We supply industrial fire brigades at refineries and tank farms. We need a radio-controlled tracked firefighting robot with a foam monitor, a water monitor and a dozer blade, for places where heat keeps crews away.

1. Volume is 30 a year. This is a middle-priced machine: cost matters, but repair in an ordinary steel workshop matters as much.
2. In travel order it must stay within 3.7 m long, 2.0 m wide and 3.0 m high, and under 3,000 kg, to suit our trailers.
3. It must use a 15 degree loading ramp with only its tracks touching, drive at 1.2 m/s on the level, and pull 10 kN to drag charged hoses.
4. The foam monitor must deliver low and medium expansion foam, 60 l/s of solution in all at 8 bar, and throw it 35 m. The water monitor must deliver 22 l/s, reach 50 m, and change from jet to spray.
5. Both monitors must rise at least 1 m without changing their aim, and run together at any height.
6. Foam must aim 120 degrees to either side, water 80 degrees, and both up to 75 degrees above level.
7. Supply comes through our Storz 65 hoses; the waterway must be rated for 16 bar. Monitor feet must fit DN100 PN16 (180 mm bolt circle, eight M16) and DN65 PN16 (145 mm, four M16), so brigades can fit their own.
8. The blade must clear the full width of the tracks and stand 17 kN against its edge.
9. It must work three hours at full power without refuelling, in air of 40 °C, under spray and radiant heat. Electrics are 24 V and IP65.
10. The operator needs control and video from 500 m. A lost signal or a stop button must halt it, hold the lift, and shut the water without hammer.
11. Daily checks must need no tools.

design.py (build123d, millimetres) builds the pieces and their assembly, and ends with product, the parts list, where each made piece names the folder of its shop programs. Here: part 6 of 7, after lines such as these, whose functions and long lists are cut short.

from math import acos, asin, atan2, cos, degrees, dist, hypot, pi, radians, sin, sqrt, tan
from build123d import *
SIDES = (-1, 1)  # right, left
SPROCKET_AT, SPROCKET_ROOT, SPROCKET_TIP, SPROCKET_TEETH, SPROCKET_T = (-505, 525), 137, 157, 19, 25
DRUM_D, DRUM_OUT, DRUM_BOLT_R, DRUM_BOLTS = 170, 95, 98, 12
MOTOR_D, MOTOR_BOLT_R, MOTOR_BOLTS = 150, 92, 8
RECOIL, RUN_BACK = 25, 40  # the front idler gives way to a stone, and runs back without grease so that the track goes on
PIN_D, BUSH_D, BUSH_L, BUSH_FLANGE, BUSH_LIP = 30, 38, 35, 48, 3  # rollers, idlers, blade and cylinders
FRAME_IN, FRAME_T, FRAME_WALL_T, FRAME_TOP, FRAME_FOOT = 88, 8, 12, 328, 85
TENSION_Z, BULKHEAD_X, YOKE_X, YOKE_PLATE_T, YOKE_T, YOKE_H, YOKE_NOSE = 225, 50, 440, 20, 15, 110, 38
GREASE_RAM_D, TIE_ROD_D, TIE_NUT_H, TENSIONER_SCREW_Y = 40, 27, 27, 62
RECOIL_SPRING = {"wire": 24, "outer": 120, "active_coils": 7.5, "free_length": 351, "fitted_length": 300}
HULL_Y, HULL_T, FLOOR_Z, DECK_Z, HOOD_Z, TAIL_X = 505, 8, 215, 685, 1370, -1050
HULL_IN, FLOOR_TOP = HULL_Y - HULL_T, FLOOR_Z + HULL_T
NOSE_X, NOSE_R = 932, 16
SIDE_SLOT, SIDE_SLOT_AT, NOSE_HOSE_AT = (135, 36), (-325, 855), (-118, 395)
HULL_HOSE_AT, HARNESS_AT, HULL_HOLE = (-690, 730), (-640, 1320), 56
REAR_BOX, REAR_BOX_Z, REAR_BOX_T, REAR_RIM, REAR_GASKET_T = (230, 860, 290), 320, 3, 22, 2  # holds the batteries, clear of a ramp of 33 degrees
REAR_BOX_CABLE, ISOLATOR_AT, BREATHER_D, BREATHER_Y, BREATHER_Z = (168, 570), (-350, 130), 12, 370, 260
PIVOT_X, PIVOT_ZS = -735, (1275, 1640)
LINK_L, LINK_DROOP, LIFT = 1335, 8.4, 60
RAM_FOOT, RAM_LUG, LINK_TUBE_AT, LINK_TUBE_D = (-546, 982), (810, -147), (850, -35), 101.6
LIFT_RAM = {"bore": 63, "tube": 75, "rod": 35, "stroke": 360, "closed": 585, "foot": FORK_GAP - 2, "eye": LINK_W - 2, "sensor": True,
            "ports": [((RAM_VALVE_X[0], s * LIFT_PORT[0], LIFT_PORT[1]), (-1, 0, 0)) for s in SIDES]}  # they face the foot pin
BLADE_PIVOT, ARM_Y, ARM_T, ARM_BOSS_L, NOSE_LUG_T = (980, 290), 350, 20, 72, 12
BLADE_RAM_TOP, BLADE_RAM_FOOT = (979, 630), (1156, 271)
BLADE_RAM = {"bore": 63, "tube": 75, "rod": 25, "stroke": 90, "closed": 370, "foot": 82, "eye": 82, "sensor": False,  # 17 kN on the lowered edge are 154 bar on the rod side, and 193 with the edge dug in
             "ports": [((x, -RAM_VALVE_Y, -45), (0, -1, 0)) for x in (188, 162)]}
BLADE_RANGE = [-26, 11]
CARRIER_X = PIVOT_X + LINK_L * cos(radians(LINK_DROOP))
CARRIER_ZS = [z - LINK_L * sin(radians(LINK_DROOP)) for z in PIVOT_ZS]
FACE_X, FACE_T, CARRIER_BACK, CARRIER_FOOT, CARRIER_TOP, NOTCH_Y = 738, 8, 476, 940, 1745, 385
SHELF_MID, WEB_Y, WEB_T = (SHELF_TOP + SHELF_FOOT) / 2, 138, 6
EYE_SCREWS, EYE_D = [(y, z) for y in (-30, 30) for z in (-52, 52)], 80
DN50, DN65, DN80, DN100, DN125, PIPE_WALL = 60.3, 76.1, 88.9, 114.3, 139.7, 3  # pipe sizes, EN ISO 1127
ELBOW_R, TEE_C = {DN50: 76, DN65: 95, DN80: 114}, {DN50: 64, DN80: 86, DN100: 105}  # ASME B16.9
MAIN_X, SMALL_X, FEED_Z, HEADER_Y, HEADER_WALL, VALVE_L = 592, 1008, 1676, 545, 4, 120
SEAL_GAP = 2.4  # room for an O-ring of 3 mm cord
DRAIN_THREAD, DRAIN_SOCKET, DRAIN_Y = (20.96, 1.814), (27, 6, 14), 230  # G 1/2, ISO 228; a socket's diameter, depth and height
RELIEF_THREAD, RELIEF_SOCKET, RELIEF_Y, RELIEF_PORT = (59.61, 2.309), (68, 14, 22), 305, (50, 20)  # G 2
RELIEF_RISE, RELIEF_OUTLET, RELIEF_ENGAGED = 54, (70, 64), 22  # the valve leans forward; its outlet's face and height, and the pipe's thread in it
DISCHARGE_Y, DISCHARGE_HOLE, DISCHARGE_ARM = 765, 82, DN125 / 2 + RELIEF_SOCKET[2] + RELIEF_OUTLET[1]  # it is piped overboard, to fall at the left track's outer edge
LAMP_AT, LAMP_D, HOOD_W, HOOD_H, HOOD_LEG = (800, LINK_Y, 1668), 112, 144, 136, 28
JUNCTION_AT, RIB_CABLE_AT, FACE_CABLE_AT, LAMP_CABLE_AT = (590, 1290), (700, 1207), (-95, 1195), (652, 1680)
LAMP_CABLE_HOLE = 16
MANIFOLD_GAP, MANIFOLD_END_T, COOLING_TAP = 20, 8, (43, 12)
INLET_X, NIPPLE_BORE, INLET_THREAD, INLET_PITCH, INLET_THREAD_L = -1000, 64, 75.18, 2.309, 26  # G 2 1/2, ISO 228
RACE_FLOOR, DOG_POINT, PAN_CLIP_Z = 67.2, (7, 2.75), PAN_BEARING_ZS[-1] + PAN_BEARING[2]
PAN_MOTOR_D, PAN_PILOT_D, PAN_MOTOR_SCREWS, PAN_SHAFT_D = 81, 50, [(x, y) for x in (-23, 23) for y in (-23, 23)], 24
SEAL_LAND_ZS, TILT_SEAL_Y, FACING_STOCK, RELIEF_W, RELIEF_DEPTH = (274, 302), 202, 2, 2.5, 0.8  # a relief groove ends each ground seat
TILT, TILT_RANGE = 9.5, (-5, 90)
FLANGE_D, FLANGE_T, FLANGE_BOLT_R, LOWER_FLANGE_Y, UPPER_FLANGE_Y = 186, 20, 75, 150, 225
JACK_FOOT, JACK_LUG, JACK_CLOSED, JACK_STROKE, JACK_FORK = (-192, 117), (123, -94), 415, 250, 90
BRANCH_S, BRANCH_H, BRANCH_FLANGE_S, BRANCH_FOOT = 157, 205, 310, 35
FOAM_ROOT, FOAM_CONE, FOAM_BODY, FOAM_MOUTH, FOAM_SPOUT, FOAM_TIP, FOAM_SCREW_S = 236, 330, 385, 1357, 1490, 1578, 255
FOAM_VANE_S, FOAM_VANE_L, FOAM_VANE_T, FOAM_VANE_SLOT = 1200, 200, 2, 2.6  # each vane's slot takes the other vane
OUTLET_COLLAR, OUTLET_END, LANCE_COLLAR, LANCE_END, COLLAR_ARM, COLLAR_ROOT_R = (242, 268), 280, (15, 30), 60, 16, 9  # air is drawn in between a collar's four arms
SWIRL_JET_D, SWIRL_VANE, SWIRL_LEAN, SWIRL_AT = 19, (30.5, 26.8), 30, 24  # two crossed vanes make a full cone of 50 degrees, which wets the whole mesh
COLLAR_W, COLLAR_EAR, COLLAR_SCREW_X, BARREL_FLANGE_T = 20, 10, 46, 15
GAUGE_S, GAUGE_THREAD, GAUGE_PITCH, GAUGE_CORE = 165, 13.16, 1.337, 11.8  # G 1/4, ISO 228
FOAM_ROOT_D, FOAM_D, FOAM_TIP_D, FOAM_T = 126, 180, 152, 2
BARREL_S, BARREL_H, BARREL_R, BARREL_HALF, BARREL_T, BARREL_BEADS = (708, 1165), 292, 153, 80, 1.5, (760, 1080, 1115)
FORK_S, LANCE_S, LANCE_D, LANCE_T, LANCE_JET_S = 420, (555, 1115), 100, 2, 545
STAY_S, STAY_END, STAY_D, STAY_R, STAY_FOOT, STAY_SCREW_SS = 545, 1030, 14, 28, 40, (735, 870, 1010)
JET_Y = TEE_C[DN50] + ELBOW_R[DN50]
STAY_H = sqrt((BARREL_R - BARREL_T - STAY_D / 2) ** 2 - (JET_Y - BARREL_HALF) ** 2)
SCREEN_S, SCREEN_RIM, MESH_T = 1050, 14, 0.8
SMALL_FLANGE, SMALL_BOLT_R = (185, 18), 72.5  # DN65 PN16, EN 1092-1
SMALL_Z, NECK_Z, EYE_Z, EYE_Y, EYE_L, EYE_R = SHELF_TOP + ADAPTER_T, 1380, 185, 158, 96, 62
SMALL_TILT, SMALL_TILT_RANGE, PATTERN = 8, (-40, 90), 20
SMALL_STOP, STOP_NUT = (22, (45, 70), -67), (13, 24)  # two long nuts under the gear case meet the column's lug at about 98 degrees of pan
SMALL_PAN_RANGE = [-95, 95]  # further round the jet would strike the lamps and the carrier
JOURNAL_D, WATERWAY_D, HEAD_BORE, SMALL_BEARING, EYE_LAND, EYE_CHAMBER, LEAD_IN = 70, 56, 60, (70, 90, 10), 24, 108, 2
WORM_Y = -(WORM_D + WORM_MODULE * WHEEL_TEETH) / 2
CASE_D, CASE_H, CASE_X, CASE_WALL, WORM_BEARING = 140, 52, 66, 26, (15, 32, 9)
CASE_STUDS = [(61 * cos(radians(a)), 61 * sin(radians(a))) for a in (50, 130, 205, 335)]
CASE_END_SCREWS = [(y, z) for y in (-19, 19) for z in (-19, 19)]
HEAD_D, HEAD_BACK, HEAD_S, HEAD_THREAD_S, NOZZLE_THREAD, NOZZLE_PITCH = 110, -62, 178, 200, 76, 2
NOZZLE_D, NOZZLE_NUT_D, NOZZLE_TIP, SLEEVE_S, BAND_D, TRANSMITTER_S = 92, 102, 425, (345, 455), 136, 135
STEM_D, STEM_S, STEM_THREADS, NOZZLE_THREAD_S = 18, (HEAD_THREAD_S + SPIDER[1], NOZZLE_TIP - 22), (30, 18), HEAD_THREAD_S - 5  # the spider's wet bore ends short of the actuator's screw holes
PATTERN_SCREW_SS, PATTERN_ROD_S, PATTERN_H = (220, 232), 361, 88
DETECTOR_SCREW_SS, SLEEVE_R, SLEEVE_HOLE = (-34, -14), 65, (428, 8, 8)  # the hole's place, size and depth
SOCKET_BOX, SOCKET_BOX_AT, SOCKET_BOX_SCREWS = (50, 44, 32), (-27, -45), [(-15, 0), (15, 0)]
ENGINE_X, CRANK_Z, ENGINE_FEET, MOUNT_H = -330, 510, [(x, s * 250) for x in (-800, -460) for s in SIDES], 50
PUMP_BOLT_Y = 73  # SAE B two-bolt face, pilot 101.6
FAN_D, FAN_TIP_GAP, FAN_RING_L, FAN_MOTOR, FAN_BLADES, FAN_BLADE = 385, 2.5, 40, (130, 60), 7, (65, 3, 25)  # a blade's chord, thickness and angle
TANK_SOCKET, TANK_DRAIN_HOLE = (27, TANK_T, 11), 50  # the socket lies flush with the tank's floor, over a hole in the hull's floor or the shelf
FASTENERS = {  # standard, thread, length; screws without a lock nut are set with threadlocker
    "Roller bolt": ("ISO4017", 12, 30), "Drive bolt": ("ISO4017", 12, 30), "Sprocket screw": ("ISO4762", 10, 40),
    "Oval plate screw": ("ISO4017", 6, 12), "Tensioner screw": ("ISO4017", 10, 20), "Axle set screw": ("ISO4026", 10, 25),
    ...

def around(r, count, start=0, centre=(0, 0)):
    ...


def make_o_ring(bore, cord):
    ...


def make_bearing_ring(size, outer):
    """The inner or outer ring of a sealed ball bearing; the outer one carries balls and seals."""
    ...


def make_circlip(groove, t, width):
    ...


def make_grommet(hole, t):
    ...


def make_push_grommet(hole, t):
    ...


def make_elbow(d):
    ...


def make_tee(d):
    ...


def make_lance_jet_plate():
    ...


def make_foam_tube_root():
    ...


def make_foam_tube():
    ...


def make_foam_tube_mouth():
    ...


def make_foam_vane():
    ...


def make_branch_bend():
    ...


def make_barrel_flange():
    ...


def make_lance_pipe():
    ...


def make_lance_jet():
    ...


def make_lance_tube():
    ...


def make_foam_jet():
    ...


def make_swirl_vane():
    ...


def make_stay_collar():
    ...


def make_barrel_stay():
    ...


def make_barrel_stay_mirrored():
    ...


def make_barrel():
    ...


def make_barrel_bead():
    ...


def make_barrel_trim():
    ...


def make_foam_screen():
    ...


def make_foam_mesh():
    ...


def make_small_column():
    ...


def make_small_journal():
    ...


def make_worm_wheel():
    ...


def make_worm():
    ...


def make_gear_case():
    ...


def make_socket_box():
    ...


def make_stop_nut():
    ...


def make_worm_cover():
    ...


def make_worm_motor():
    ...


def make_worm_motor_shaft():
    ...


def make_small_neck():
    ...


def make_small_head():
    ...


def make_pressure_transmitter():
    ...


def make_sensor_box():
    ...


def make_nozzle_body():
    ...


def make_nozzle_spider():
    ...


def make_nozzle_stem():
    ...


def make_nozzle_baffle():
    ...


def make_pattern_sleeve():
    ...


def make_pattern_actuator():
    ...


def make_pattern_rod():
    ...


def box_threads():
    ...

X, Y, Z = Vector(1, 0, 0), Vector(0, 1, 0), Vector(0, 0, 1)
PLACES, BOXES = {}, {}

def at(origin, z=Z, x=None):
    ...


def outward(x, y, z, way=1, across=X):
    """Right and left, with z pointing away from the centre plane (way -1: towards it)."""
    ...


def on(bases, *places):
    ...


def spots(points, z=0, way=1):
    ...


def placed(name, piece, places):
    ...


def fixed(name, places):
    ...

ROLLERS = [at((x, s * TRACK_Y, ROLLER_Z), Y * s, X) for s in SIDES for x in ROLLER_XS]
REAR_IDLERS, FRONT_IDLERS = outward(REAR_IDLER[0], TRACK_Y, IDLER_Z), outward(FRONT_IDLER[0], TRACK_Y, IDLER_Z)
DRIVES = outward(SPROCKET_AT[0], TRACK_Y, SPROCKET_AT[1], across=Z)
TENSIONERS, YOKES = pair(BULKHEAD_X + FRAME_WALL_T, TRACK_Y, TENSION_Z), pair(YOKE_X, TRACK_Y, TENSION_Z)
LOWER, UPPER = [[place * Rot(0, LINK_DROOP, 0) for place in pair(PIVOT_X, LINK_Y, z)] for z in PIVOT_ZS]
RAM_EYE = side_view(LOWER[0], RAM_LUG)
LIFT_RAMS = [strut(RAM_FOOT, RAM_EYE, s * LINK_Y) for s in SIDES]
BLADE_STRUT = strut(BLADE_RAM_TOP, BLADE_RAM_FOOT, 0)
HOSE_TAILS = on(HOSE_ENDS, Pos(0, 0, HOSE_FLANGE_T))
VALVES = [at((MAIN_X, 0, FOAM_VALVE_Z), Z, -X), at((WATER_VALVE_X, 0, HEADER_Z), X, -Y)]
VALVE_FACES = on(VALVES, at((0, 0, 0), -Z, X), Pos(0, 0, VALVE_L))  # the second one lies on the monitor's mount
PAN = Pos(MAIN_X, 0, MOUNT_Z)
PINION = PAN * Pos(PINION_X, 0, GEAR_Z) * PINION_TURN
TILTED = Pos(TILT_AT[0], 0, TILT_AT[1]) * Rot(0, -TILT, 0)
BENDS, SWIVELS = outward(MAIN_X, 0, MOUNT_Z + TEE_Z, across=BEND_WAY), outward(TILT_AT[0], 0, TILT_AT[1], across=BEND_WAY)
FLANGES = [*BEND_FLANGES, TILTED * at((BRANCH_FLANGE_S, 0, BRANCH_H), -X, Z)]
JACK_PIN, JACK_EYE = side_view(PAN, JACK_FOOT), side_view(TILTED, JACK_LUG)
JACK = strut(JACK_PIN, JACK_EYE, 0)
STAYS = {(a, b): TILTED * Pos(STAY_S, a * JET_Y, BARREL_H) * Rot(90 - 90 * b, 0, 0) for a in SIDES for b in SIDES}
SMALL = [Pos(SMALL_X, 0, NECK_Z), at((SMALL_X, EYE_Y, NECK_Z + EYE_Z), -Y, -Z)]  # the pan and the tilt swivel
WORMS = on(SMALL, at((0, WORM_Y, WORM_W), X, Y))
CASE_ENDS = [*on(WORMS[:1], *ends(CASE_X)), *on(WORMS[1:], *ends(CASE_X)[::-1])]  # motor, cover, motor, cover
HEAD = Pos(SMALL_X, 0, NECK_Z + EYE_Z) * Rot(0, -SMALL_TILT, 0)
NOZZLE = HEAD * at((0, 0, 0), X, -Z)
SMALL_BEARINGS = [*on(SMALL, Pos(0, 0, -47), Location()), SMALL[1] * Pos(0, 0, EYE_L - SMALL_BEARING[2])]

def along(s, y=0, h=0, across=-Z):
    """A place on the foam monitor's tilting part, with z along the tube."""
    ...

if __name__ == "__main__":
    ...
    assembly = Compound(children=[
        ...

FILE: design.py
        *placed("Foam tube root", make_foam_tube_root(), [along(0)]),  # Foam tube root
        *fixed("Foam tube screw", [along(FOAM_SCREW_S) * at((x, y, 0), (x, y, 0)) for x, y in around(FOAM_ROOT_D / 2, 4, 45)]),  # Foam tube screw
        *placed("Foam tube", make_foam_tube(), [along(FOAM_BODY)]),  # Foam tube
        *placed("Foam tube mouth", make_foam_tube_mouth(), [along(0)]),  # Foam tube mouth
        *placed("Foam vane", make_foam_vane(), [along(FOAM_VANE_S), along(FOAM_VANE_S) * at((0, 0, 0), -Z, Y)]),  # Foam vane
        *placed("Branch bend", make_branch_bend(), [TILTED]),  # Branch bend
        *placed("Barrel flange", make_barrel_flange(), [along(BRANCH_FLANGE_S, 0, BRANCH_H)]),  # Barrel flange
        *fixed("Barrel bolt", on(PLACES["Barrel flange"], *spots(around(FLANGE_BOLT_R, 8, 22.5), BARREL_FLANGE_T))),  # Barrel bolt
        *fixed("Barrel nut", on(FLANGES[-1:], *spots(around(FLANGE_BOLT_R, 8, 22.5), FLANGE_T))),  # Barrel nut
        *placed("Lance pipe", make_lance_pipe(), [along(BRANCH_FLANGE_S + BARREL_FLANGE_T, 0, BRANCH_H)]),  # Lance pipe
        *placed("Lance jet", make_lance_jet(), [along(LANCE_JET_S, 0, BRANCH_H)]),  # Lance jet
        *placed("Lance jet plate", make_lance_jet_plate(), [along(LANCE_JET_S + LANCE_END, 0, BRANCH_H)]),  # Lance jet plate

        *placed("Lance tube", make_lance_tube(), [along(LANCE_S[0], 0, BRANCH_H)]),  # Lance tube
        *placed("Fork tee", make_tee(DN50), [along(FORK_S, 0, BARREL_H)]),  # Fork tee
        *placed("Fork elbow", make_elbow(DN50), [TILTED * at((FORK_S, s * TEE_C[DN50], BARREL_H), Y * s, X) for s in SIDES]),  # Fork elbow
        *placed("Foam jet", make_foam_jet(), [along(FORK_S + ELBOW_R[DN50], s * JET_Y, BARREL_H) for s in SIDES]),  # Foam jet
        *placed("Swirl vane", make_swirl_vane(), on(PLACES["Foam jet"], *[Pos(0, 0, SWIRL_AT) * Rot(0, 0, a) * Rot(0, SWIRL_LEAN, 0) for a in (0, 180)])),  # Swirl vane
        *placed("Stay collar", make_stay_collar(), [along(STAY_S, s * JET_Y, BARREL_H, Y * s) for s in SIDES]),  # Stay collar
        *fixed("Stay collar screw", on(PLACES["Stay collar"], at((COLLAR_SCREW_X, -COLLAR_EAR, 0), -Y))),  # Stay collar screw
        *placed("Barrel stay", make_barrel_stay(), [STAYS[s, s] for s in SIDES]),  # Barrel stay
        *placed("Barrel stay mirrored", make_barrel_stay_mirrored(), [STAYS[s, -s] for s in SIDES]),  # Barrel stay mirrored
        *placed("Barrel", make_barrel(), [TILTED * Pos(0, 0, BARREL_H)]),  # Barrel
        *fixed("Stay screw", [TILTED * Pos(s, a * BARREL_HALF, BARREL_H) * at((0, 0, 0), (0, a * (JET_Y - BARREL_HALF), b * STAY_H)) * Pos(0, 0, BARREL_R) for s in STAY_SCREW_SS for a, b in STAYS]),  # Stay screw
        *placed("Barrel bead", make_barrel_bead(), [along(s, 0, BARREL_H, Y) for s in BARREL_BEADS]),  # Barrel bead
        *placed("Foam screen", make_foam_screen(), [along(SCREEN_S, 0, BARREL_H, Y)]),  # Foam screen
        *placed("Foam mesh", make_foam_mesh(), PLACES["Foam screen"]),  # Foam mesh
        *placed("Barrel trim", make_barrel_trim(), [along(BARREL_S[1], 0, BARREL_H, Y)]),  # Barrel trim
        *placed("Small column", make_small_column(), SMALL[:1]),  # Small column
        *fixed("Small base bolt", on([Pos(SMALL_X, 0, SMALL_Z)], *spots(around(SMALL_BOLT_R, 4, 45), SMALL_FLANGE[1]))),  # Small base bolt
        *placed("Gear case", make_gear_case(), SMALL),  # Gear case
        *placed("Socket box", make_socket_box(), [SMALL[0] * at((SOCKET_BOX_AT[0], WORM_Y - CASE_WALL, SOCKET_BOX_AT[1]), -Y, X)]),  # Socket box
        *fixed("Socket box screw", on(PLACES["Socket box"], *spots(SOCKET_BOX_SCREWS, SOCKET_BOX[2]))),  # Socket box screw
        *placed("Worm wheel", make_worm_wheel(), SMALL),  # Worm wheel
        *placed("Small circlip", make_circlip(67, 2.5, 6.6), on(SMALL, Pos(0, 0, -2.5))),  # Small circlip
        *placed("Swivel bearing inner", make_bearing_ring(SMALL_BEARING, False), SMALL_BEARINGS),  # Swivel bearing inner
        *placed("Swivel bearing outer", make_bearing_ring(SMALL_BEARING, True), SMALL_BEARINGS),  # Swivel bearing outer
        *placed("Worm", make_worm(), WORMS),  # Worm
        *placed("Worm bearing inner", make_bearing_ring(WORM_BEARING, False), on(CASE_ENDS, Pos(0, 0, -WORM_BEARING[2]))),  # Worm bearing inner
        *placed("Worm bearing outer", make_bearing_ring(WORM_BEARING, True), PLACES["Worm bearing inner"]),  # Worm bearing outer
        *placed("Worm motor", make_worm_motor(), CASE_ENDS[::2]),  # Worm motor
        *placed("Worm motor shaft", make_worm_motor_shaft(), CASE_ENDS[::2]),  # Worm motor shaft
        *placed("Worm cover", make_worm_cover(), CASE_ENDS[1::2]),  # Worm cover
        *fixed("Case end screw", on(CASE_ENDS, *spots(CASE_END_SCREWS, 6))),  # Case end screw
        *placed("Small neck", make_small_neck(), SMALL[:1]),  # Small neck
        *fixed("Case stud", on(SMALL, *spots(CASE_STUDS, -CASE_H - 12, -1))),  # Case stud
        *fixed("Case nut", [*on(SMALL[:1], *spots(CASE_STUDS[:2], -CASE_H, -1)), *on(SMALL[1:], *spots(CASE_STUDS, -CASE_H, -1))]),  # Case nut
        *placed("Stop nut", make_stop_nut(), on(SMALL[:1], *spots(CASE_STUDS[2:], -CASE_H, -1))),  # Stop nut
        *placed("Small journal", make_small_journal(), SMALL[1:]),  # Small journal
        *placed("Small head", make_small_head(), [NOZZLE]),  # Small head
        *placed("Pressure transmitter", make_pressure_transmitter(), [HEAD * Pos(TRANSMITTER_S, 0, HEAD_D / 2), PLACES["Relief valve"][0] * at((-RELIEF_PORT[0], 0, RELIEF_PORT[1]), -X)]),  # Pressure transmitter
        *placed("Sensor box", make_sensor_box(), [HEAD]),  # Sensor box
        *fixed("Sensor box screw", [HEAD * at((s, -HEAD_D / 2 - 6, 0), -Y) for s in DETECTOR_SCREW_SS]),  # Sensor box screw
        *placed("Nozzle body", make_nozzle_body(), [NOZZLE]),  # Nozzle body
        *placed("Nozzle spider", make_nozzle_spider(), [NOZZLE * Pos(0, 0, HEAD_THREAD_S)]),  # Nozzle spider
        *placed("Nozzle stem", make_nozzle_stem(), [NOZZLE]),  # Nozzle stem
        *placed("Nozzle baffle", make_nozzle_baffle(), [NOZZLE]),  # Nozzle baffle
        *fixed("Stem nut", [NOZZLE * at((0, 0, HEAD_THREAD_S), -Z)]),  # Stem nut
        *placed("Pattern sleeve", make_pattern_sleeve(), [NOZZLE]),  # Pattern sleeve
        *placed("Pattern actuator", make_pattern_actuator(), [HEAD]),  # Pattern actuator
        *placed("Pattern rod", make_pattern_rod(), [HEAD]),  # Pattern rod
        *fixed("Pattern screw", [*[HEAD * Pos(s, 0, 62) for s in PATTERN_SCREW_SS], HEAD * Pos(PATTERN_ROD_S, 0, BAND_D / 2 + 11)]),  # Pattern screw
        *placed("Hull grommet", make_grommet(HULL_HOLE, HULL_T), [at((HARNESS_AT[0], -HULL_IN, HARNESS_AT[1]), -Y), *outward(HULL_HOSE_AT[0], HULL_IN, HULL_HOSE_AT[1])]),  # Hull grommet
        *placed("Hose grommet", make_grommet(40, HULL_T), [at((NOSE_X, *NOSE_HOSE_AT), -X), at((FACE_X, *FACE_CABLE_AT), -X)]),  # Hose grommet
        *placed("Cable grommet", make_grommet(20, WEB_T), outward(RIB_CABLE_AT[0], WEB_Y - WEB_T / 2, RIB_CABLE_AT[1])),  # Cable grommet
        *placed("Lamp grommet", make_push_grommet(LAMP_CABLE_HOLE, FACE_T), [at((FACE_X, s * LAMP_CABLE_AT[0], LAMP_CABLE_AT[1]), -X) for s in SIDES]),  # Lamp grommet
        *placed("Battery grommet", make_grommet(50, HULL_T + REAR_BOX_T), [at((TAIL_X - REAR_BOX_T, *REAR_BOX_CABLE), X)]),  # Battery grommet
        *placed("Hose seal", make_o_ring(75, 3), on([*HOSE_TAILS, Pos(SMALL_X, 0, SMALL_Z)], Pos(0, 0, SEAL_GAP / 2))),  # Hose seal
        *placed("Nozzle seal", make_o_ring(78, 3), [NOZZLE * Pos(0, 0, HEAD_S + SEAL_GAP / 2)]),  # Nozzle seal
        *placed("Flange seal", make_o_ring(85, 3), [*on(FLANGES, Pos(0, 0, SEAL_GAP / 2)), *on(VALVE_FACES, Pos(0, 0, -SEAL_GAP / 2))]),  # Flange seal
        *placed("Pan seal", make_o_ring(105, 3), [PAN * Pos(0, 0, z) for z in (SEAL_GAP / 2, 286)]),  # Pan seal
        *placed("Tilt seal", make_o_ring(95, 3), on(SWIVELS, Pos(0, 0, TILT_SEAL_Y))),  # Tilt seal
        *placed("Swivel seal", make_o_ring(65, 3), [SMALL[0] * Pos(0, 0, 20), *[SMALL[1] * Pos(0, 0, w) for w in (17, EYE_L - 17)]]),  # Swivel seal
        *placed("Sleeve seal", make_o_ring(87, 3), [NOZZLE * Pos(0, 0, 387)]),  # Sleeve seal
    ])

    def copies(*names):
        """The copies of pieces: "Bush" gives all, "Bush 3" one, and "Bush 1-20" a run of them."""
        found = []
        for name in names:
            piece, _, run = name.rpartition(" ")
            piece, numbers = (piece, [int(n) for n in run.split("-")]) if run[0].isdigit() else (name, [1, len(PLACES[name])])
            found += [f"{piece}-{k}" for k in range(numbers[0], numbers[-1] + 1)]
        return found

    def share(k, count, *names):
        """The k-th of count equal shares of each piece's copies."""
        return [copy for name in names for run in [copies(name)] for copy in run[k * len(run) // count:(k + 1) * len(run) // count]]

    def join(kind, *pairs):
        """Joins the copies of two pieces, share by share."""
        found = []
        for names in pairs:
            many, few = sorted(map(copies, names.split(" + ")), key=len, reverse=True)
            found += [[copy, few[k * len(few) // len(many)], kind] for k, copy in enumerate(many)]
        return found

    def clear(copy, way):
        """How far a copy moves to be free of its seat: its own length that way, and a little more."""
        piece, _, number = copy.rpartition("-")
        local = (Location((0, 0, 0), PLACES[piece][int(number) - 1].orientation).inverse() * Pos(Vector(way).normalized())).position
        return round(sum(abs(a) * b for a, b in zip(local, BOXES[piece]))) + 10

    def steps(*items, k=0, count=1):
        """Steps of the order. An item names copies that go in together, and may give the way they come from (y counts
        outward), or a path of moves; without one they come along their own z."""
        found = []
        for item in items:
            names, way = (item, None) if isinstance(item, str) else item
            batches = {}
            for n, first in enumerate(share(k, count, names.split(" & ")[0])):
                piece, _, number = first.rpartition("-")
                place = PLACES[piece][int(number) - 1]
                side = -1 if place.position.Y < 0 else 1
                own = {None: Z, "back": -Z, "x": X}.get(way) if not isinstance(way, (list, Vector)) else None
                moves = [(place * Pos(own)).position - place.position] if own is not None else [Vector(v[0], v[1] * side, v[2]) for v in map(tuple, way if isinstance(way, list) else [way])]
                key = tuple(tuple(round(c, 4) for c in move) for move in moves)
                batches.setdefault(key, []).extend(share(k, count, name)[n] for name in names.split(" & "))
            found += [{"put": put, **({"path": key} if isinstance(way, list) else {"from": key[0], "travel": clear(put[0], key[0])})} for key, put in batches.items()]
        return found

    def aside(label, way, *items, count=1):
        """A group that is built aside and then put in as one, count times; way may differ from copy to copy."""
        found = []
        for k in range(count):
            name, move = f"{label} {k + 1}" if count > 1 else label, way(k) if callable(way) else way
            inner = [step for item in items for step in ([item] if isinstance(item, dict) else steps(item, k=k, count=count))]
            found += [{"group": name, "steps": inner}, {"put": ["@" + name], **({"path": move} if isinstance(move, list) else {"from": move.normalized(), "travel": round(move.length)})}]
        return found

    def cable(d, finish, *stops):
        """A name sets the body that carries the points after it; a point may add the cable's direction there."""
        points = []
        for stop in stops:
            if isinstance(stop, str):
                body = stop
            else:
                points.append((body, Vector(stop[:3]), stop[3:]))
        ways = [Vector(own) if own else points[min(k + 1, len(points) - 1)][1] - points[max(k - 1, 0)][1] for k, (_, _, own) in enumerate(points)]
        return {"d": d, "finish": finish, "through": [[body, spot, way.normalized()] for (body, spot, _), way in zip(points, ways)]}

    def point(place, x=0, y=0, z=0, way=None):
        spot = (place * Pos(x, y, z)).position
        return (*spot, *((place * Pos(way)).position - place.position if way is not None else ()))

    def hinge(name, base, place, axis=Z, **more):
        return {"name": name, "type": "hinge", "on": base, "moves": name, "at": place.position, "axis": point(place, way=axis)[3:], **more}

    def slide(name, base, place, axis, travel, **more):
        return {**hinge(name, base, place, axis), "type": "slide", "range": travel, **more}

    def thread(male, d, pitch, start, end):
        return {"male": male, "d": d, "pitch": pitch, "from": start, "to": end}

    def made(material, finish, *names):
        return {name: {"folder": name.lower().replace(" ", "_"), "material": material, "finish": finish} for name in names}

    def bought(name, material, finish, grams, threads=()):
        return {"bought": name, "material": material, "finish": finish, "grams": grams, **({"threads": list(threads)} if threads else {})}

    def bearing(piece, name, grams):
        return {f"{piece} {ring}": bought(name, "stainless steel", "steel", round(grams * part)) for ring, part in (("inner", 0.4), ("outer", 0.6))}

    RED, BLACK, WHITE, DARK_RED = "#d90f14 paint", "#18181a paint", "#f4f2ee paint", "#b30d1c paint"
    S355, STAINLESS, ALUMINIUM = "structural steel S355", "stainless steel 304", "aluminium 6061-T6"
    BRIGHT, HOSE, BRAID = "stainless steel", "black rubber", "#d8d4cc paint"
    TRAVEL_DRIVE = "hydraulic travel drive: piston motor 18 cm3, planetary gearbox 30:1, spring brake released by 15 bar, face seal, 1900 N m at 250 bar"
    TENSIONER, DIESEL = "track tensioner: grease cylinder 40 x 60 with valve, spring seat and tie rod M27", "diesel engine, 3 cylinders, 1.6 l, 27 kW, with starter, 28 V 80 A alternator, air filter and silencer"
    LIFT_CYLINDER = "hydraulic cylinder 63/35 x 360, cross-tube ends for 30 mm pins, counterbalance valve, position sensor, 210 bar"
    BLADE_CYLINDER = "hydraulic cylinder 63/25 x 90, cross-tube ends for 30 mm pins, pilot check valves with port reliefs, 250 bar"
    BALL_VALVE = "ball valve DN80 PN16, square flanges, O-ring grooves, with fail-safe actuator 24 V 1.5 A, 80 N m, with end switches, whose capacitors shut it in 6 s when its supply is cut"
    PAN_DRIVE = "planetary gear motor 81 mm, 24 V 100 W, 6 rpm, 80 N m (120 peak), keyed shaft 24 for 5 kN radial, with brake and multi-turn absolute encoder (CAN)"
    TILT_DRIVE = "electric linear actuator 24 V 10 A, 6800 N, 15 mm/s, stroke 250, self-locking, with end switches and encoder"
    WORM_DRIVE = "gear motor 24 V 60 W, 190 rpm, 2.6 N m (5 peak), hexagon shaft 8, with multi-turn absolute encoder (CAN)"
    PATTERN_DRIVE = "electric linear actuator 24 V 1 A, 500 N, 5 mm/s, stroke 20, with end switches"
    COOLING, ENCLOSURE = "cooling spray head with thermal valve G 1/2", "steel enclosure IP66 400 x 190 x 150, snap lid, 10 glands M12 to M20, bulkhead socket of 37 poles"
    BEACON, AERIAL, STORZ = "amber LED beacon 24 V 6 W", "whip aerial 1.4 GHz with foot", "Storz 65 inlet coupling G2 1/2 with non-return flap and blank cap"
    HANDS = ("right", "left")

    pieces = {
        **made(S355, RED, "Floor", "Right hull side", "Left hull side", "Nose", "Tail plate", "Cross member", "Cross bar", "Deck rail", "Shelf", "Tow lug", "Arm lug", "Nose lug",
               "Tower stay", "Tower wall", "Tower back", "Tower cheek", "Guide gusset", "Shroud tab"),
        **made("mild steel S235", RED, "Hood", "Hatch", "Rear door"),
        **made(S355, BLACK, "Frame wall", "Frame bulkhead", "Frame cheek", "Frame lid", "Drive gusset", "Drive stay", "Yoke rail", "Yoke plate", "Yoke cheek", "Front hub", "Rear hub", "Idler disc",
               "Lower link", "Upper link", "Lower stub", "Upper stub", "Lower link plate", "Upper link plate", "Link boss", "Link lug", "Link cross tube",
               "Mouldboard", "Blade end", "Blade beam", "Blade rib", "Blade arm", "Arm boss", "Blade lug",
               "Carrier face", "Right carrier cheek", "Left carrier cheek", "Carrier wall", "Edge bar", "Carrier rib", "Carrier beam", "Platform top", "Platform bottom", "Platform web", "Platform end"),
        **made("mild steel S235", BLACK, "Right track cover", "Left track cover", "Rear box", "Rear box front", "Rear box end", "Rear box rail", "Rear box lid", "Battery tray", "Battery strap", "Belly cover",
               "Tank trough", "Tank end", "Tank side", "Tank frame", "Tank lid"),
        **made("rubber NBR", HOSE, "Tank gasket"),
        **made("wear steel 450 HB", BLACK, "Cutting edge"),
        **made("steel C45", "blackened steel", "Roller", "Sprocket"),
        **made("steel C45", "zinc steel", "Pan gear", "Pan pinion", "Gear spacer", "Bearing spacer", "Race sleeve"),
        **made("hardened shaft steel", "steel", "Roller shaft", "Front axle", "Rear axle"),
        **made("alloy steel 42CrMo4", "steel", "Link pin"),
        **made("stainless steel 420", "steel", "Thrust collar", "Worm"),
        **made("case-hardening steel 16MnCr5", "zinc steel", "Tower ram pin", "Link ram pin", "Arm pin", "Blade ram pin"),
        **made(S355, "zinc steel", "Keeper"),
        **made("spring steel", "blackened steel", "Recoil spring"),
        **made("phosphor bronze", "bronze", "Bush", "Arm bush", "Link bush", "Worm wheel", "Jack foot sleeve", "Jack eye sleeve"),
        **made(STAINLESS, BRIGHT, "Oval plate", "Grille", "Cap ring", "Pin cap", "Manifold", "Manifold end", "Manifold top", "Inlet nipple", "Riser", "Hose flange", "Hose guide",
               "Monitor mount", "Mount lip", "Valve cover", "Front plate", "Adapter plate", "Pipe collar", "Feed plug", "Feed cover", "Lamp hood", "Lamp hood back", "Foam screen", "Swirl vane", "Nozzle spider",
               "Nozzle stem", "Inlet stay", "Main jet plate", "Lance jet plate"),
        **made(STAINLESS, "chrome", "Deck", "Barrel", "Barrel bead"),
        **made(STAINLESS, BLACK, "Header", "Header end", "Down pipe", "Foam branch", "Water branch", "Valve flange", "Slip flange", "Discharge pipe", "Stay collar", "Barrel stay", "Barrel stay mirrored"),
        **made(STAINLESS, RED, "Base flange", "Pan spigot", "Pan stop", "Pedestal", "Neck flange", "Pipe flange", "Return bend", "Swivel housing", "Bearing retainer", "Tilt journal", "Outlet",
               "Jack lug", "Jack bracket", "Gear guard", "Guard front", "Motor cover", "Motor cover top", "Motor cover foot", "Branch bend", "Barrel flange", "Lance pipe", "Lance jet", "Foam jet"),
        **made(STAINLESS, WHITE, "Lance tube"),
        **made("aluminium 5052-H32", WHITE, "Foam tube", "Foam vane", "Foam tube root", "Foam tube mouth"),
        **made(ALUMINIUM, DARK_RED, "Small column", "Gear case", "Worm cover", "Small journal", "Small head"),
        **made("aluminium A356", DARK_RED, "Small neck"),
        **made(ALUMINIUM, "#1e1e20 paint", "Nozzle baffle"),
        **made(ALUMINIUM, "black anodised aluminium", "Nozzle body", "Pattern sleeve"),  # they slide on each other: hard coat, sealed with PTFE
        **made("ASA", "white plastic", "Right shroud", "Left shroud"),
        **made("FR4", "green plastic", "Power board"),
        **{name: {"bought": f"{kind} M{d}" + (f"x{length}" if length else ""), "finish": "steel" if name in ("Tank nut", "Shelf nut") else BRIGHT} for name, (kind, d, length) in FASTENERS.items()},
        **{name: {"bought": f"ORING {bore}x3"} for name, bore in (("Hose seal", 75), ("Nozzle seal", 78), ("Slip seal", 83), ("Flange seal", 85), ("Pan seal", 105), ("Tilt seal", 95), ("Swivel seal", 65), ("Sleeve seal", 87))},
        # at 16 bar the water pushes the swivels apart with 15, 13 and 6 kN, which thin radial bearings would not take
        **bearing("Pan bearing", "sealed stainless four-point contact bearing 110 x 140 x 16, static 27 kN radial, 65 kN axial", 500),
        **bearing("Tilt bearing", "sealed stainless four-point contact bearing 100 x 125 x 13, static 20 kN radial, 48 kN axial", 310),
        **bearing("Swivel bearing", "sealed stainless four-point contact bearing 70 x 90 x 10, static 11 kN radial, 27 kN axial", 140),
        **bearing("Worm bearing", "stainless ball bearing S6002-2RS, 15 x 32 x 9", 30),
        "Shroud washer": {"bought": "ISO7089 M6", "finish": BRIGHT},
        **{name: bought(f"rubber grommet for a {d} mm hole", "rubber EPDM", HOSE, grams) for name, d, grams in (("Hull grommet", HULL_HOLE, 15), ("Hose grommet", 40, 11), ("Cable grommet", 20, 5),
                                                                                                                            ("Lamp grommet", LAMP_CABLE_HOLE, 3), ("Battery grommet", 50, 16), ("Discharge grommet", DISCHARGE_HOLE, 25))},
        "Race screw": bought("set screw with dog point ISO 4028 M10 x 12", "stainless steel", BRIGHT, 5, [thread(True, 10, 1.5, [0, 0, 0], [0, 0, DOG_POINT[1] - 12])]),
        "Cooling nipple": bought("weld-in hose nipple DN12, 304", "stainless steel", BRIGHT, 40),
        "Main fuses": bought("battery post clamp with three cube fuses 58 V, 250 A, 60 A and 60 A", "PA6", "red plastic", 340),
        "Track": bought("rubber track 250 x 48 x 84, flame-retardant, with steel cores and cords", "rubber", "#2a2828 rubber", 78000),
        "Drive motor": bought(TRAVEL_DRIVE, "cast iron", "#3a3a3c paint", 19000, [thread(False, 12, 1.75, [x, y, -FRAME_IN], [x, y, 20 - FRAME_IN]) for x, y in around(MOTOR_BOLT_R, MOTOR_BOLTS, 22.5)]),
        "Drive drum": bought(TRAVEL_DRIVE, "cast iron", "#c2452a paint", 17000, [thread(False, 10, 1.5, [x, y, -SPROCKET_T / 2], [x, y, -SPROCKET_T / 2 - 18]) for x, y in around(DRUM_BOLT_R, DRUM_BOLTS)]),
        "Tensioner body": bought(TENSIONER, "steel", BLACK, 6600, [thread(True, TIE_ROD_D, 3, *[[RECOIL_SPRING["fitted_length"] + YOKE_PLATE_T + x, 0, 0] for x in (TIE_NUT_H + 6, -6)])]),
        "Tensioner rod": bought(TENSIONER, "steel", "chrome", 2400, [thread(False, 10, 1.5, [0, s * TENSIONER_SCREW_Y, 0], [10, s * TENSIONER_SCREW_Y, 0]) for s in SIDES]),
        "Tensioner nut": bought("lock nut DIN 985 M27", "steel", "zinc steel", 170, [thread(False, TIE_ROD_D, 3, [0, 0, 0], [0, 0, TIE_NUT_H])]),
        "Lip seal": bought("shaft seal with dust lip DIN 3760 AS 40 x 52 x 7, NBR", "rubber NBR", HOSE, 10),
        "Collar seal": {"bought": f"ORING {PIN_D}x2"},
        "Oil plug": bought("screw plug DIN 906 M8 x 1", "steel", "zinc steel", 3, [thread(True, 8, 1, [0, 0, 0], [0, 0, -8])]),
        "Axle washer": bought("thick washer DIN 6340 13 x 35 x 5", "steel", "zinc steel", 32),
        "Engine": bought(DIESEL, "cast iron", "#4a5560 paint", 166500, [thread(False, 12, 1.75, [0, s * PUMP_BOLT_Y, 0], [-26, s * PUMP_BOLT_Y, 0]) for s in SIDES]),
        "Air filter": bought(DIESEL, "PP", "black plastic", 2200), "Silencer": bought(DIESEL, "steel", "steel", 6500),
        "Engine mount": bought("rubber engine mount 70 x 50, M10 stud and socket", "rubber and steel", HOSE, 450, [thread(True, 10, 1.5, [0, 0, 0], [0, 0, -22]), thread(False, 10, 1.5, [0, 0, MOUNT_H], [0, 0, MOUNT_H - 18])]),
        "Pump stack": bought("tandem piston pump 2 x 21 cm3, 250 bar, 24 V proportional control, with charge pump, gear pump 8 cm3 and filter, SAE B", "cast iron", "#3a3a3c paint", 42000),
        "Cooler": bought(f"radiator and oil cooler with full shroud and two guarded brushless fans {FAN_D} mm, 24 V 500 W each, with a 30 A fuse and a relay each; sheds 35 kW in air of 45 C",
                         "aluminium", "aluminium", 30000),
        "Tank filler": bought("weld-in filler neck with breather cap, tight to 0.35 bar", "steel", "zinc steel", 350),
        "Tank spout": bought("weld-in hose elbow 38", "steel", "zinc steel", 330), "Tank nipple": bought("weld-in hose nipple DN19", "steel", "zinc steel", 60),
        "Filler neck": bought("weld-in fuel filler neck 45 degrees for a 38 mm hose, with vented cap", "steel", BLACK, 600),
        "Thumb screw": bought("knurled thumb screw DIN 653 M8 x 16", "stainless steel", BRIGHT, 39, [thread(True, 8, 1.25, [0, 0, 0], [0, 0, -16])]),
        "Rear box gasket": bought("self-adhesive sealing strip 22 x 3, closed-cell EPDM foam", "foam", HOSE, 20),
        "Breather": bought("duckbill drain grommet for a 12 mm hole", "rubber EPDM", HOSE, 1),
        "Tank filter": bought("weld-in tank head with suction tube, filter and level sender", "steel", "zinc steel", 1100),
        "Tank socket": bought("weld socket G 1/2, steel", "steel", BLACK, 24, [thread(False, *DRAIN_THREAD, [0, 0, TANK_SOCKET[2]], [0, 0, -TANK_SOCKET[1]])]),
        "Tank drain": bought("drain plug G 1/2 with bonded seal and a valve that its drain hose opens", "brass", "brass", 65, [thread(True, *DRAIN_THREAD, [0, 0, 0], [0, 0, -12])]),
        "Valve bank": bought("proportional valve bank, 2 sections and a 3/2 brake release valve, 24 V 1 A coils, relief 200 bar", "cast iron", "#3a3a3c paint", 12800),
        "Control box": bought(ENCLOSURE, "steel", "#c9cbc8 paint", 4500, [thread(False, d, 0.7 if d == 4 else 0.8, [x, y, 12], [x, y, 2]) for x, y, d in box_threads()]),
        "Control box lid": bought(ENCLOSURE, "steel", "#c9cbc8 paint", 1200),
        "Controller": bought("mobile controller 24 V, CAN, tilt sensor, 12 coil outputs, 3 relay outputs, 8 H-bridges of 10 A", "aluminium", "aluminium", 900),
        "Radio receiver": bought("radio link 24 V 12 W, 1.4 GHz, 1000 m, CAN: control receiver with stop contact, video and telemetry transmitter", "ABS", "#e07818 plastic", 350),
        "Standoff": bought("hexagon standoff M4 x 10, male and female", "brass", "brass", 4, [thread(True, 4, 0.7, [0, 0, 0], [0, 0, -8]), thread(False, 4, 0.7, [0, 0, 10], [0, 0, 2])]),
        "Battery": bought("sealed lead-acid (AGM) starter battery 12 V 75 Ah", "PP", "black plastic", 19500),
        "Stop button": bought("emergency stop button 22 mm, 2 NC, 24 V 6 A", "PA6", "red plastic", 70, [thread(True, 22, 1, [0, 0, 0], [0, 0, -45])]),
        "Isolator": bought("battery isolator switch 24 V 250 A", "PA6", "red plastic", 180, [thread(True, 22, 1, [0, 0, 0], [0, 0, -45])]),
        "Panel nut": bought("panel nut M22 x 1", "PA6", "black plastic", 4, [thread(False, 22, 1, [0, 0, 0], [0, 0, 6])]),
        "Beacon foot": bought(BEACON, "aluminium", BLACK, 60), "Beacon": bought(BEACON, "PC", "#f08a10 plastic", 200),
        "Aerial foot": bought(AERIAL, "aluminium", BLACK, 60), "Aerial": bought(AERIAL, "PA6", "black plastic", 40),
        "Inlet coupling": bought(STORZ, "aluminium", "aluminium", 750, [thread(False, INLET_THREAD, INLET_PITCH, [0, 0, 0], [0, 0, -22])]),  # its gasket seals on the nipple's end
        "Inlet cap": bought(STORZ, "aluminium", "#1f3fa8 paint", 380),
        "Hose tail": bought("flanged end of a braided stainless hose DN65 PN16", "stainless steel", BRIGHT, 2200),
        "Grease nipple": bought("grease nipple DIN 71412 A M8", "brass", "brass", 6, [thread(True, 8, 1.25, [0, 0, 0], [0, 0, -6])]),
        "Lift barrel": bought(LIFT_CYLINDER, "steel", BLACK, 10500), "Lift rod": bought(LIFT_CYLINDER, "steel", "chrome", 6000),
        "Blade barrel": bought(BLADE_CYLINDER, "steel", BLACK, 7400), "Blade rod": bought(BLADE_CYLINDER, "steel", "chrome", 3200),
        "Stop nut": bought("coupling nut DIN 6334 M8 x 24", "stainless steel", BRIGHT, 18, [thread(False, 8, 1.25, [0, 0, 0], [0, 0, STOP_NUT[1]])]),  # set with threadlocker
        "Harness clip": bought("cushioned P-clip 27 mm", "stainless steel", BRIGHT, 25),
        "Spray valve": bought(COOLING, "brass", DARK_RED, 900), "Spray head": bought(COOLING, "stainless steel", BRIGHT, 250),
        "Flame detector": bought("triple-infrared flame detector 24 V 2 W, flush", "stainless steel", BRIGHT, 900, [thread(False, 6, 1, [0, y, z], [-10, y, z]) for y, z in EYE_SCREWS]),
        "Sensor box": bought("triple-infrared flame locator with built-in video camera, 24 V 6 W, with bracket", "aluminium", WHITE, 1400),
        "Pressure transmitter": bought("pressure transmitter 0 to 16 bar, 24 V, G 1/4", "aluminium", DARK_RED, 220, [thread(True, GAUGE_THREAD, GAUGE_PITCH, [0, 0, 0], [0, 0, -12])]),  # set with pipe sealant
        "Valve body": bought(BALL_VALVE, "stainless steel", BLACK, 7500), "Valve ball": bought(BALL_VALVE, "stainless steel", BRIGHT, 2400),
        **{name: bought(f"weld socket {label}, 304", "stainless steel", BLACK, grams, [thread(False, *size, [0, 0, height], [0, 0, -depth])])
           for name, label, size, (_, depth, height), grams in (("Drain socket", "G 1/2", DRAIN_THREAD, DRAIN_SOCKET, 35), ("Relief socket", "G 2", RELIEF_THREAD, RELIEF_SOCKET, 230))},
        # these three are set with pipe sealant
        "Relief valve": bought("water relief valve, union inlet G 2, outlet G 2 1/2, PN16, set to 9 bar, 50 l/s at 10 bar, with gauge port G 1/4", "brass", "brass", 4600,
                               [thread(True, *RELIEF_THREAD, [0, 0, 0], [0, 0, -18]), thread(False, GAUGE_THREAD, GAUGE_PITCH, *[[x - RELIEF_PORT[0], 0, RELIEF_PORT[1]] for x in (0, 16)]),
                                thread(False, INLET_THREAD, INLET_PITCH, *[[RELIEF_OUTLET[0] - x, 0, RELIEF_OUTLET[1]] for x in (0, RELIEF_ENGAGED + 4)])]),
        "Drain cock": bought("drain cock G 1/2 PN16 with lever", "brass", "brass", 130, [thread(True, *DRAIN_THREAD, [0, 0, 0], [0, 0, -12])]),
        "Drain valve": bought("automatic drain valve G 1/2 PN16, opens under 0.4 bar", "brass", "brass", 80, [thread(True, *DRAIN_THREAD, [0, 0, 0], [0, 0, -MANIFOLD_END_T])]),
        "Feed elbow": bought("butt-weld elbow 90 degrees DN80, long radius, 304", "stainless steel", BLACK, 1150),
        "Discharge elbow": bought("butt-weld elbow 90 degrees DN65, long radius, 304", "stainless steel", BLACK, 820),
        "Feed tee": bought("butt-weld tee DN80, 304", "stainless steel", BLACK, 1300), "Monitor tee": bought("butt-weld tee DN100, 304", "stainless steel", RED, 2100),
        "Fork elbow": bought("butt-weld elbow 90 degrees DN50, long radius, 304", "stainless steel", RED, 510), "Fork tee": bought("butt-weld tee DN50, 304", "stainless steel", RED, 680),

        "Lamp": bought("LED work lamp 24 V 27 W, IP67", "aluminium", BLACK, 520, [thread(False, 8, 1.25, [0, CARRIER_TOP - 3 - LAMP_AT[2], -20], [0, CARRIER_TOP - 19 - LAMP_AT[2], -20])]),
        "Lamp glass": bought("toughened glass lens 94 of the work lamp", "glass", "chrome", 90),
        "Junction box": bought("junction box IP67 with keyed plug-in terminals and a gland for each cable", "aluminium", BLACK, 800),
        "Socket box": bought("potted distribution box IP67 with 4 keyed sockets", "PA6", "black plastic", 90),
        "Foam mesh": bought("woven wire mesh, 304, aperture 1.6, wire 0.4", "stainless steel", "steel", 110),
        "Key": bought("parallel key DIN 6885 A 8 x 7 x 20", "steel", "steel", 8), "Pan key": bought("parallel key DIN 6885 A 12 x 8 x 45", "steel", "steel", 32),  # both under 80 MPa at peak torque
        "Pan circlip": bought("shaft circlip DIN 471 110 x 4, groove 106 x 4.15", "spring steel", "blackened steel", 80),
        "Tilt circlip": bought("shaft circlip DIN 471 100 x 3, groove 96.5 x 3.15", "spring steel", "blackened steel", 50),
        "Small circlip": bought("shaft circlip DIN 471 70 x 2.5, groove 67 x 2.65", "spring steel", "blackened steel", 22),
        "Pan motor": bought(PAN_DRIVE, "steel", BLACK, 5200, [thread(False, 6, 1, [x, y, 0], [x, y, 13]) for x, y in PAN_MOTOR_SCREWS]), "Pan motor shaft": bought(PAN_DRIVE, "steel", "steel", 330),
        "Jack body": bought(TILT_DRIVE, "aluminium", "#55585c paint", 4600), "Jack rod": bought(TILT_DRIVE, "stainless steel", "chrome", 800),
        "Worm motor": bought(WORM_DRIVE, "aluminium", RED, 950), "Worm motor shaft": bought(WORM_DRIVE, "steel", "steel", 20),
        "Pattern actuator": bought(PATTERN_DRIVE, "aluminium", "#2c2c2e paint", 480), "Pattern rod": bought(PATTERN_DRIVE, "aluminium", "#2c2c2e paint", 90),
        "Pressure gauge": bought("pressure gauge 63 mm, 0 to 16 bar, back entry G 1/4", "stainless steel", BRIGHT, 180, [thread(True, GAUGE_THREAD, GAUGE_PITCH, [0, 0, 0], [0, 0, -9])]),  # set with pipe sealant
        "Barrel trim": {**bought("clip-on edge trim for 1.5 mm sheet", "rubber EPDM", HOSE, 70), "flexible": True},
    }
    pieces["Small neck"]["threads"] = [thread(False, 8, 1.25, *ends) for x, y in CASE_STUDS for ends in (([x, y, 0], [x, y, 12]), ([y, EYE_Y, EYE_Z - x], [y, EYE_Y - 12, EYE_Z - x]))]
    pieces["Inlet nipple"]["threads"] = pieces["Discharge pipe"]["threads"] = [thread(True, INLET_THREAD, INLET_PITCH, [0, 0, 0], [0, 0, -INLET_THREAD_L])]
    pieces["Small head"]["threads"] = [thread(True, NOZZLE_THREAD, NOZZLE_PITCH, [0, 0, HEAD_THREAD_S], [0, 0, HEAD_S + 5])]
    pieces["Nozzle body"]["threads"] = [thread(False, NOZZLE_THREAD, NOZZLE_PITCH, [0, 0, HEAD_S + SEAL_GAP], [0, 0, NOZZLE_THREAD_S])]
    pieces["Nozzle stem"]["threads"] = [thread(True, 10, 1.5, [0, 0, s + length * way], [0, 0, s + 3 * way]) for s, length, way in zip(STEM_S, STEM_THREADS, SIDES)]
    pieces["Nozzle baffle"]["threads"] = [thread(False, 10, 1.5, [0, 0, STEM_S[1]], [0, 0, STEM_S[1] + 22])]

    CARRIER = ["Carrier face", "Right carrier cheek", "Left carrier cheek", "Carrier wall", "Edge bar", "Carrier rib", "Carrier beam", "Monitor mount", "Platform top", "Platform bottom", "Platform web", "Platform end", "Front plate",
               "Front plate screw", "Flame detector", "Detector screw", "Belly cover", "Belly screw", "Adapter plate", "Adapter bolt", "Adapter nut", "Header", "Header end",
               "Mount lip", "Belly nut", "Valve cover", "Valve cover screw", "Valve flange", "Valve screw", "Flange seal 6-9", "Drain socket", "Drain cock", "Relief socket", "Relief valve", "Pressure transmitter 2",
               "Discharge pipe", "Discharge elbow", "Discharge grommet", "Slip flange", "Slip seal", "Pin set screw 5-8",
               "Down pipe", "Foam branch", "Water branch", "Valve body", "Feed elbow", "Feed tee", "Pipe collar", "Collar screw", "Feed plug", "Feed cover", "Feed cover screw", "Lamp grommet", "Lamp hood",
               "Lamp hood back", "Lamp hood screw", "Lamp", "Lamp glass", "Lamp bolt", "Junction box", "Junction screw", "Hose grommet 2", "Cable grommet", "Cap ring 5-8", "Link pin 5-8", "Pin cap 5-8", "Cap screw 25-48",
               "Grease nipple 5-8", "Hose flange 3-4", "Hose tail 3-4", "Hose bolt 13-24", "Hose seal 3-5", "Base flange", "Pan spigot", "Pan stop", "Base bolt", "Pan key", "Key 1", "Pan gear",
               "Gear spacer", "Pan bearing inner", "Bearing spacer", "Pan circlip", "Pan seal", "Small column", "Small base bolt", "Worm wheel 1", "Small circlip 1", "Swivel bearing inner 1-2", "Swivel seal 1"]
    bodies = {
        "hull": ["Floor-1"],
        **{f"{hand} track": share(k, 2, "Drive drum", "Sprocket", "Sprocket screw") for k, hand in enumerate(HANDS)},
        **{f"{hand} yoke": share(k, 2, "Yoke plate", "Yoke cheek", "Front axle", "Axle set screw", "Thrust collar 21-24", "Collar seal 21-24") for k, hand in enumerate(HANDS)},
        **{f"{hand} front idler": share(k, 2, "Front hub", "Idler disc 1-2", "Bush 21-24", "Lip seal 21-24", "Oil plug 11-12") for k, hand in enumerate(HANDS)},
        **{f"{hand} rear idler": share(k, 2, "Rear hub", "Idler disc 3-6", "Bush 25-28", "Lip seal 25-28", "Oil plug 13-14") for k, hand in enumerate(HANDS)},
        **{f"roller {k + 1}": share(k, 10, "Roller", "Bush 1-20", "Lip seal 1-20", "Oil plug 1-10") for k in range(10)},
        "blade": copies("Mouldboard", "Cutting edge", "Blade end", "Blade beam", "Blade rib", "Blade arm", "Arm boss", "Arm bush", "Blade lug", "Blade ram pin 2", "Keeper 8", "Keeper screw 8"),
        "blade barrel": ["Blade barrel-1"], "blade rod": ["Blade rod-1"],
        "lift": copies("Lower link", "Lower stub", "Lower link plate", "Link boss 1-4", "Link bush 1-8", "Link lug", "Link cross tube", "Link ram pin", "Keeper 3-4", "Keeper screw 3-4", "Harness clip", "Clip screw"),
        **{f"{hand} upper link": share(k, 2, "Upper link", "Upper stub", "Upper link plate", "Link boss 5-8", "Link bush 9-16", "Spray valve", "Spray head", "Spray head screw") for k, hand in enumerate(HANDS)},
        **{f"{hand} lift {part}": [f"Lift {part}-{k + 1}"] for k, hand in enumerate(HANDS) for part in ("barrel", "rod")},
        "carrier": copies(*CARRIER), "foam valve": ["Valve ball-1"], "water valve": ["Valve ball-2"],
        "foam pan": copies("Pedestal", "Pan bearing outer", "Race sleeve", "Race screw", "Gear guard", "Guard front", "Pan motor", "Pan motor screw", "Motor cover", "Motor cover top", "Motor cover foot",
                           "Motor cover screw", "Jack bracket", "Jack foot sleeve", "Jack foot bolt", "Jack nut 1", "Monitor tee 1", "Neck flange", "Pipe flange 1-4", "Flange screw", "Flange seal 1-4", "Return bend",
                           "Swivel housing", "Tilt bearing outer", "Bearing retainer", "Retainer screw"),
        "pan pinion": copies("Pan motor shaft", "Pan pinion", "Pinion set screw"), "jack body": ["Jack body-1"], "jack rod": ["Jack rod-1"],
        "foam tilt": copies("Monitor tee 2", "Tilt journal", "Tilt bearing inner", "Tilt circlip", "Tilt seal", "Outlet", "Jack lug", "Jack eye sleeve", "Jack eye bolt", "Jack nut 2", "Pressure gauge", "Foam tube root", "Foam tube screw",
                            "Foam tube", "Foam tube mouth", "Foam vane", "Branch bend", "Pipe flange 5", "Barrel bolt", "Barrel nut", "Flange seal 5", "Barrel flange", "Lance pipe", "Lance jet", "Lance tube", "Fork tee",
                            "Main jet plate", "Lance jet plate", "Fork elbow", "Foam jet", "Swirl vane", "Stay collar", "Stay collar screw", "Barrel stay", "Barrel stay mirrored", "Barrel", "Stay screw", "Barrel bead", "Foam screen", "Foam mesh", "Barrel trim"),
        "water pan": copies("Small neck", "Gear case", "Swivel bearing outer", "Worm bearing outer", "Worm motor", "Worm cover", "Case end screw", "Case stud", "Case nut", "Stop nut", "Socket box", "Socket box screw", "Grease nipple 11-12"),
        **{name: share(k, 2, "Worm", "Worm bearing inner", "Worm motor shaft") for k, name in enumerate(("pan worm", "tilt worm"))},
        "water tilt": copies("Small head", "Small journal", "Worm wheel 2", "Key 2", "Small circlip 2", "Swivel bearing inner 3-5", "Swivel seal 2-3", "Pressure transmitter 1", "Sensor box", "Sensor box screw",
                             "Nozzle body", "Nozzle spider", "Nozzle stem", "Nozzle baffle", "Stem nut", "Nozzle seal", "Sleeve seal", "Pattern actuator", "Pattern screw 1-2"),
        "spray pattern": copies("Pattern sleeve", "Pattern rod", "Pattern screw 3"),
    }

    def stroke(closed, travel, foot, eye):
        return [closed - dist(foot, eye), closed + travel - dist(foot, eye)]

    joints = [
        *[joint for k, hand in enumerate(HANDS) for joint in (
            hinge(f"{hand} track", "hull", Pos(DRIVES[k].position), Y),
            slide(f"{hand} yoke", "hull", YOKES[k], X, [-RECOIL, 0]),
            hinge(f"{hand} front idler", f"{hand} yoke", Pos(FRONT_IDLERS[k].position), Y),
            hinge(f"{hand} rear idler", "hull", Pos(REAR_IDLERS[k].position), Y))],
        *[hinge(f"roller {k + 1}", "hull", Pos(place.position), Y) for k, place in enumerate(ROLLERS)],
        hinge("blade", "hull", Pos(BLADE_PIVOT[0], 0, BLADE_PIVOT[1]), -Y, range=BLADE_RANGE),
        hinge("blade barrel", "hull", BLADE_STRUT[0], Y),
        slide("blade rod", "blade barrel", BLADE_STRUT[1], X, stroke(BLADE_RAM["closed"], BLADE_RAM["stroke"], BLADE_RAM_TOP, BLADE_RAM_FOOT)),
        hinge("lift", "hull", Pos(PIVOT_X, 0, PIVOT_ZS[0]), -Y, range=[0, LIFT]),
        hinge("carrier", "lift", Pos(CARRIER_X, 0, CARRIER_ZS[0]), -Y),
        *[joint for k, hand in enumerate(HANDS) for joint in (
            hinge(f"{hand} upper link", "hull", UPPER[k], -Y),
            hinge(f"{hand} lift barrel", "hull", LIFT_RAMS[k][0], -Y),
            slide(f"{hand} lift rod", f"{hand} lift barrel", LIFT_RAMS[k][1], X, stroke(LIFT_RAM["closed"], LIFT_RAM["stroke"], RAM_FOOT, RAM_EYE)))],
        *[hinge(name, "carrier", place * Pos(0, 0, VALVE_L / 2), X, range=[0, 90]) for name, place in zip(("foam valve", "water valve"), VALVES)],
        hinge("foam pan", "carrier", PAN, range=[-120, 120]),
        hinge("pan pinion", "foam pan", PINION),
        hinge("foam tilt", "foam pan", TILTED, -Y, range=[a - TILT for a in TILT_RANGE]),
        hinge("jack body", "foam pan", JACK[0], Y),
        slide("jack rod", "jack body", JACK[1], X, stroke(JACK_CLOSED, JACK_STROKE, JACK_PIN, JACK_EYE)),
        hinge("water pan", "carrier", SMALL[0], range=SMALL_PAN_RANGE),
        hinge("water tilt", "water pan", HEAD, -Y, range=[a - SMALL_TILT for a in SMALL_TILT_RANGE]),
        *[hinge(name, "water pan", place) for name, place in zip(("pan worm", "tilt worm"), WORMS)],
        slide("spray pattern", "water tilt", HEAD * Pos(SLEEVE_S[0], 0, 0), X, [-PATTERN, 0]),
    ]

    joins = [
        # MAG fillet welds on the steel structures, in jigs with dummy pins through the pivots; TIG with 309L filler where stainless meets steel
        *join("weld", "Right hull side + Floor", "Left hull side + Floor", "Nose + Right hull side", "Nose + Left hull side", "Nose + Floor", "Tail plate + Floor", "Tail plate + Right hull side",
              "Tail plate + Left hull side", "Cross member + Right hull side", "Cross member + Left hull side", "Cross bar + Right hull side", "Cross bar + Left hull side",
              "Deck rail 1 + Right hull side", "Deck rail 2 + Left hull side", "Shelf 1 + Right hull side", "Shelf 2 + Left hull side", "Shelf nut + Shelf", "Tow lug 1 + Nose", "Tow lug 2-3 + Tail plate", "Arm lug + Nose", "Nose lug + Nose",
              "Tower stay 1-3 + Right hull side", "Tower stay 4-6 + Left hull side", "Tower stay + Tower wall", "Tower back + Tower wall", "Tower back + Tower cheek",
              "Cap ring 1-2 + Tower cheek", "Cap ring 3-4 + Tower cheek", "Guide gusset + Tower cheek", "Hose guide + Tower cheek", "Shroud tab + Tower cheek",
              "Manifold end + Tower cheek", "Manifold top + Tower cheek", "Inlet stay + Tower cheek",
              "Frame wall + Cross member 1", "Frame wall + Cross member 2", "Frame bulkhead + Frame wall", "Frame bulkhead + Frame cheek", "Frame lid + Frame wall", "Frame lid + Frame cheek",
              "Drive gusset + Frame wall", "Drive gusset + Frame lid", "Drive stay + Frame wall", "Drive stay 1 + Right hull side", "Drive stay 2 + Left hull side", "Yoke rail 1-4 + Frame wall", "Yoke rail 5-8 + Frame cheek",
              "Yoke cheek + Yoke plate", "Idler disc 1-2 + Front hub", "Idler disc 3-6 + Rear hub", "Rear box front + Rear box", "Rear box end + Rear box",
              "Rear box rail + Rear box", "Rear box rail + Rear box front", "Rear box rail + Rear box end", "Filler neck + Left hull side", "Battery tray + Rear box",
              "Tank end + Tank trough", "Tank side + Tank trough", "Tank nut 1-2 + Tank end 2", "Tank nut 3-4 + Tank end 1", "Tank nut 5-6 + Tank end 4", "Tank nut 7-8 + Tank end 3", "Tank frame + Tank trough",
              "Tank socket + Tank trough", "Tank filter + Tank lid", "Tank filler 1 + Tank lid 1", "Tank spout + Tank lid 2", "Tank filler 2 + Tank lid 3", "Tank nipple + Tank side",
              "Lower link plate + Lower link", "Lower stub 1 + Lower link plate 2", "Lower stub 2 + Lower link plate 4", "Upper link plate + Upper link", "Upper stub 1 + Upper link plate 2",
              "Upper stub 2 + Upper link plate 4", "Link boss 1 + Lower link 1", "Link boss 2 + Lower stub 1", "Link boss 3 + Lower link 2", "Link boss 4 + Lower stub 2",
              "Link boss 5 + Upper link 1", "Link boss 6 + Upper stub 1", "Link boss 7 + Upper link 2", "Link boss 8 + Upper stub 2", "Link lug + Lower link", "Link lug 2-3 + Link cross tube",
              "Keeper 1-2 + Tower ram pin", "Keeper 3-4 + Link ram pin", "Keeper 5-6 + Arm pin", "Keeper 7-8 + Blade ram pin",
              "Cutting edge + Mouldboard", "Blade end + Mouldboard", "Blade end + Blade beam", "Blade beam + Mouldboard", "Blade rib + Blade beam", "Blade rib + Mouldboard", "Blade arm + Blade beam", "Arm boss + Blade arm", "Blade lug + Blade beam",
              "Blade arm + Mouldboard", "Blade lug + Mouldboard",
              "Right carrier cheek + Carrier face", "Left carrier cheek + Carrier face", "Carrier wall + Carrier face", "Edge bar 1 + Right carrier cheek", "Edge bar 2 + Left carrier cheek",
              "Carrier rib + Carrier face", "Carrier beam + Carrier face", "Carrier beam + Carrier rib", "Carrier beam + Carrier wall", "Monitor mount + Carrier rib", "Platform top + Carrier face",
              "Platform bottom + Carrier face", "Platform web + Platform top", "Platform web + Platform bottom", "Platform end + Platform web",
              "Cap ring 5 + Right carrier cheek", "Cap ring 6 + Left carrier cheek", "Cap ring 7 + Right carrier cheek", "Cap ring 8 + Left carrier cheek"),
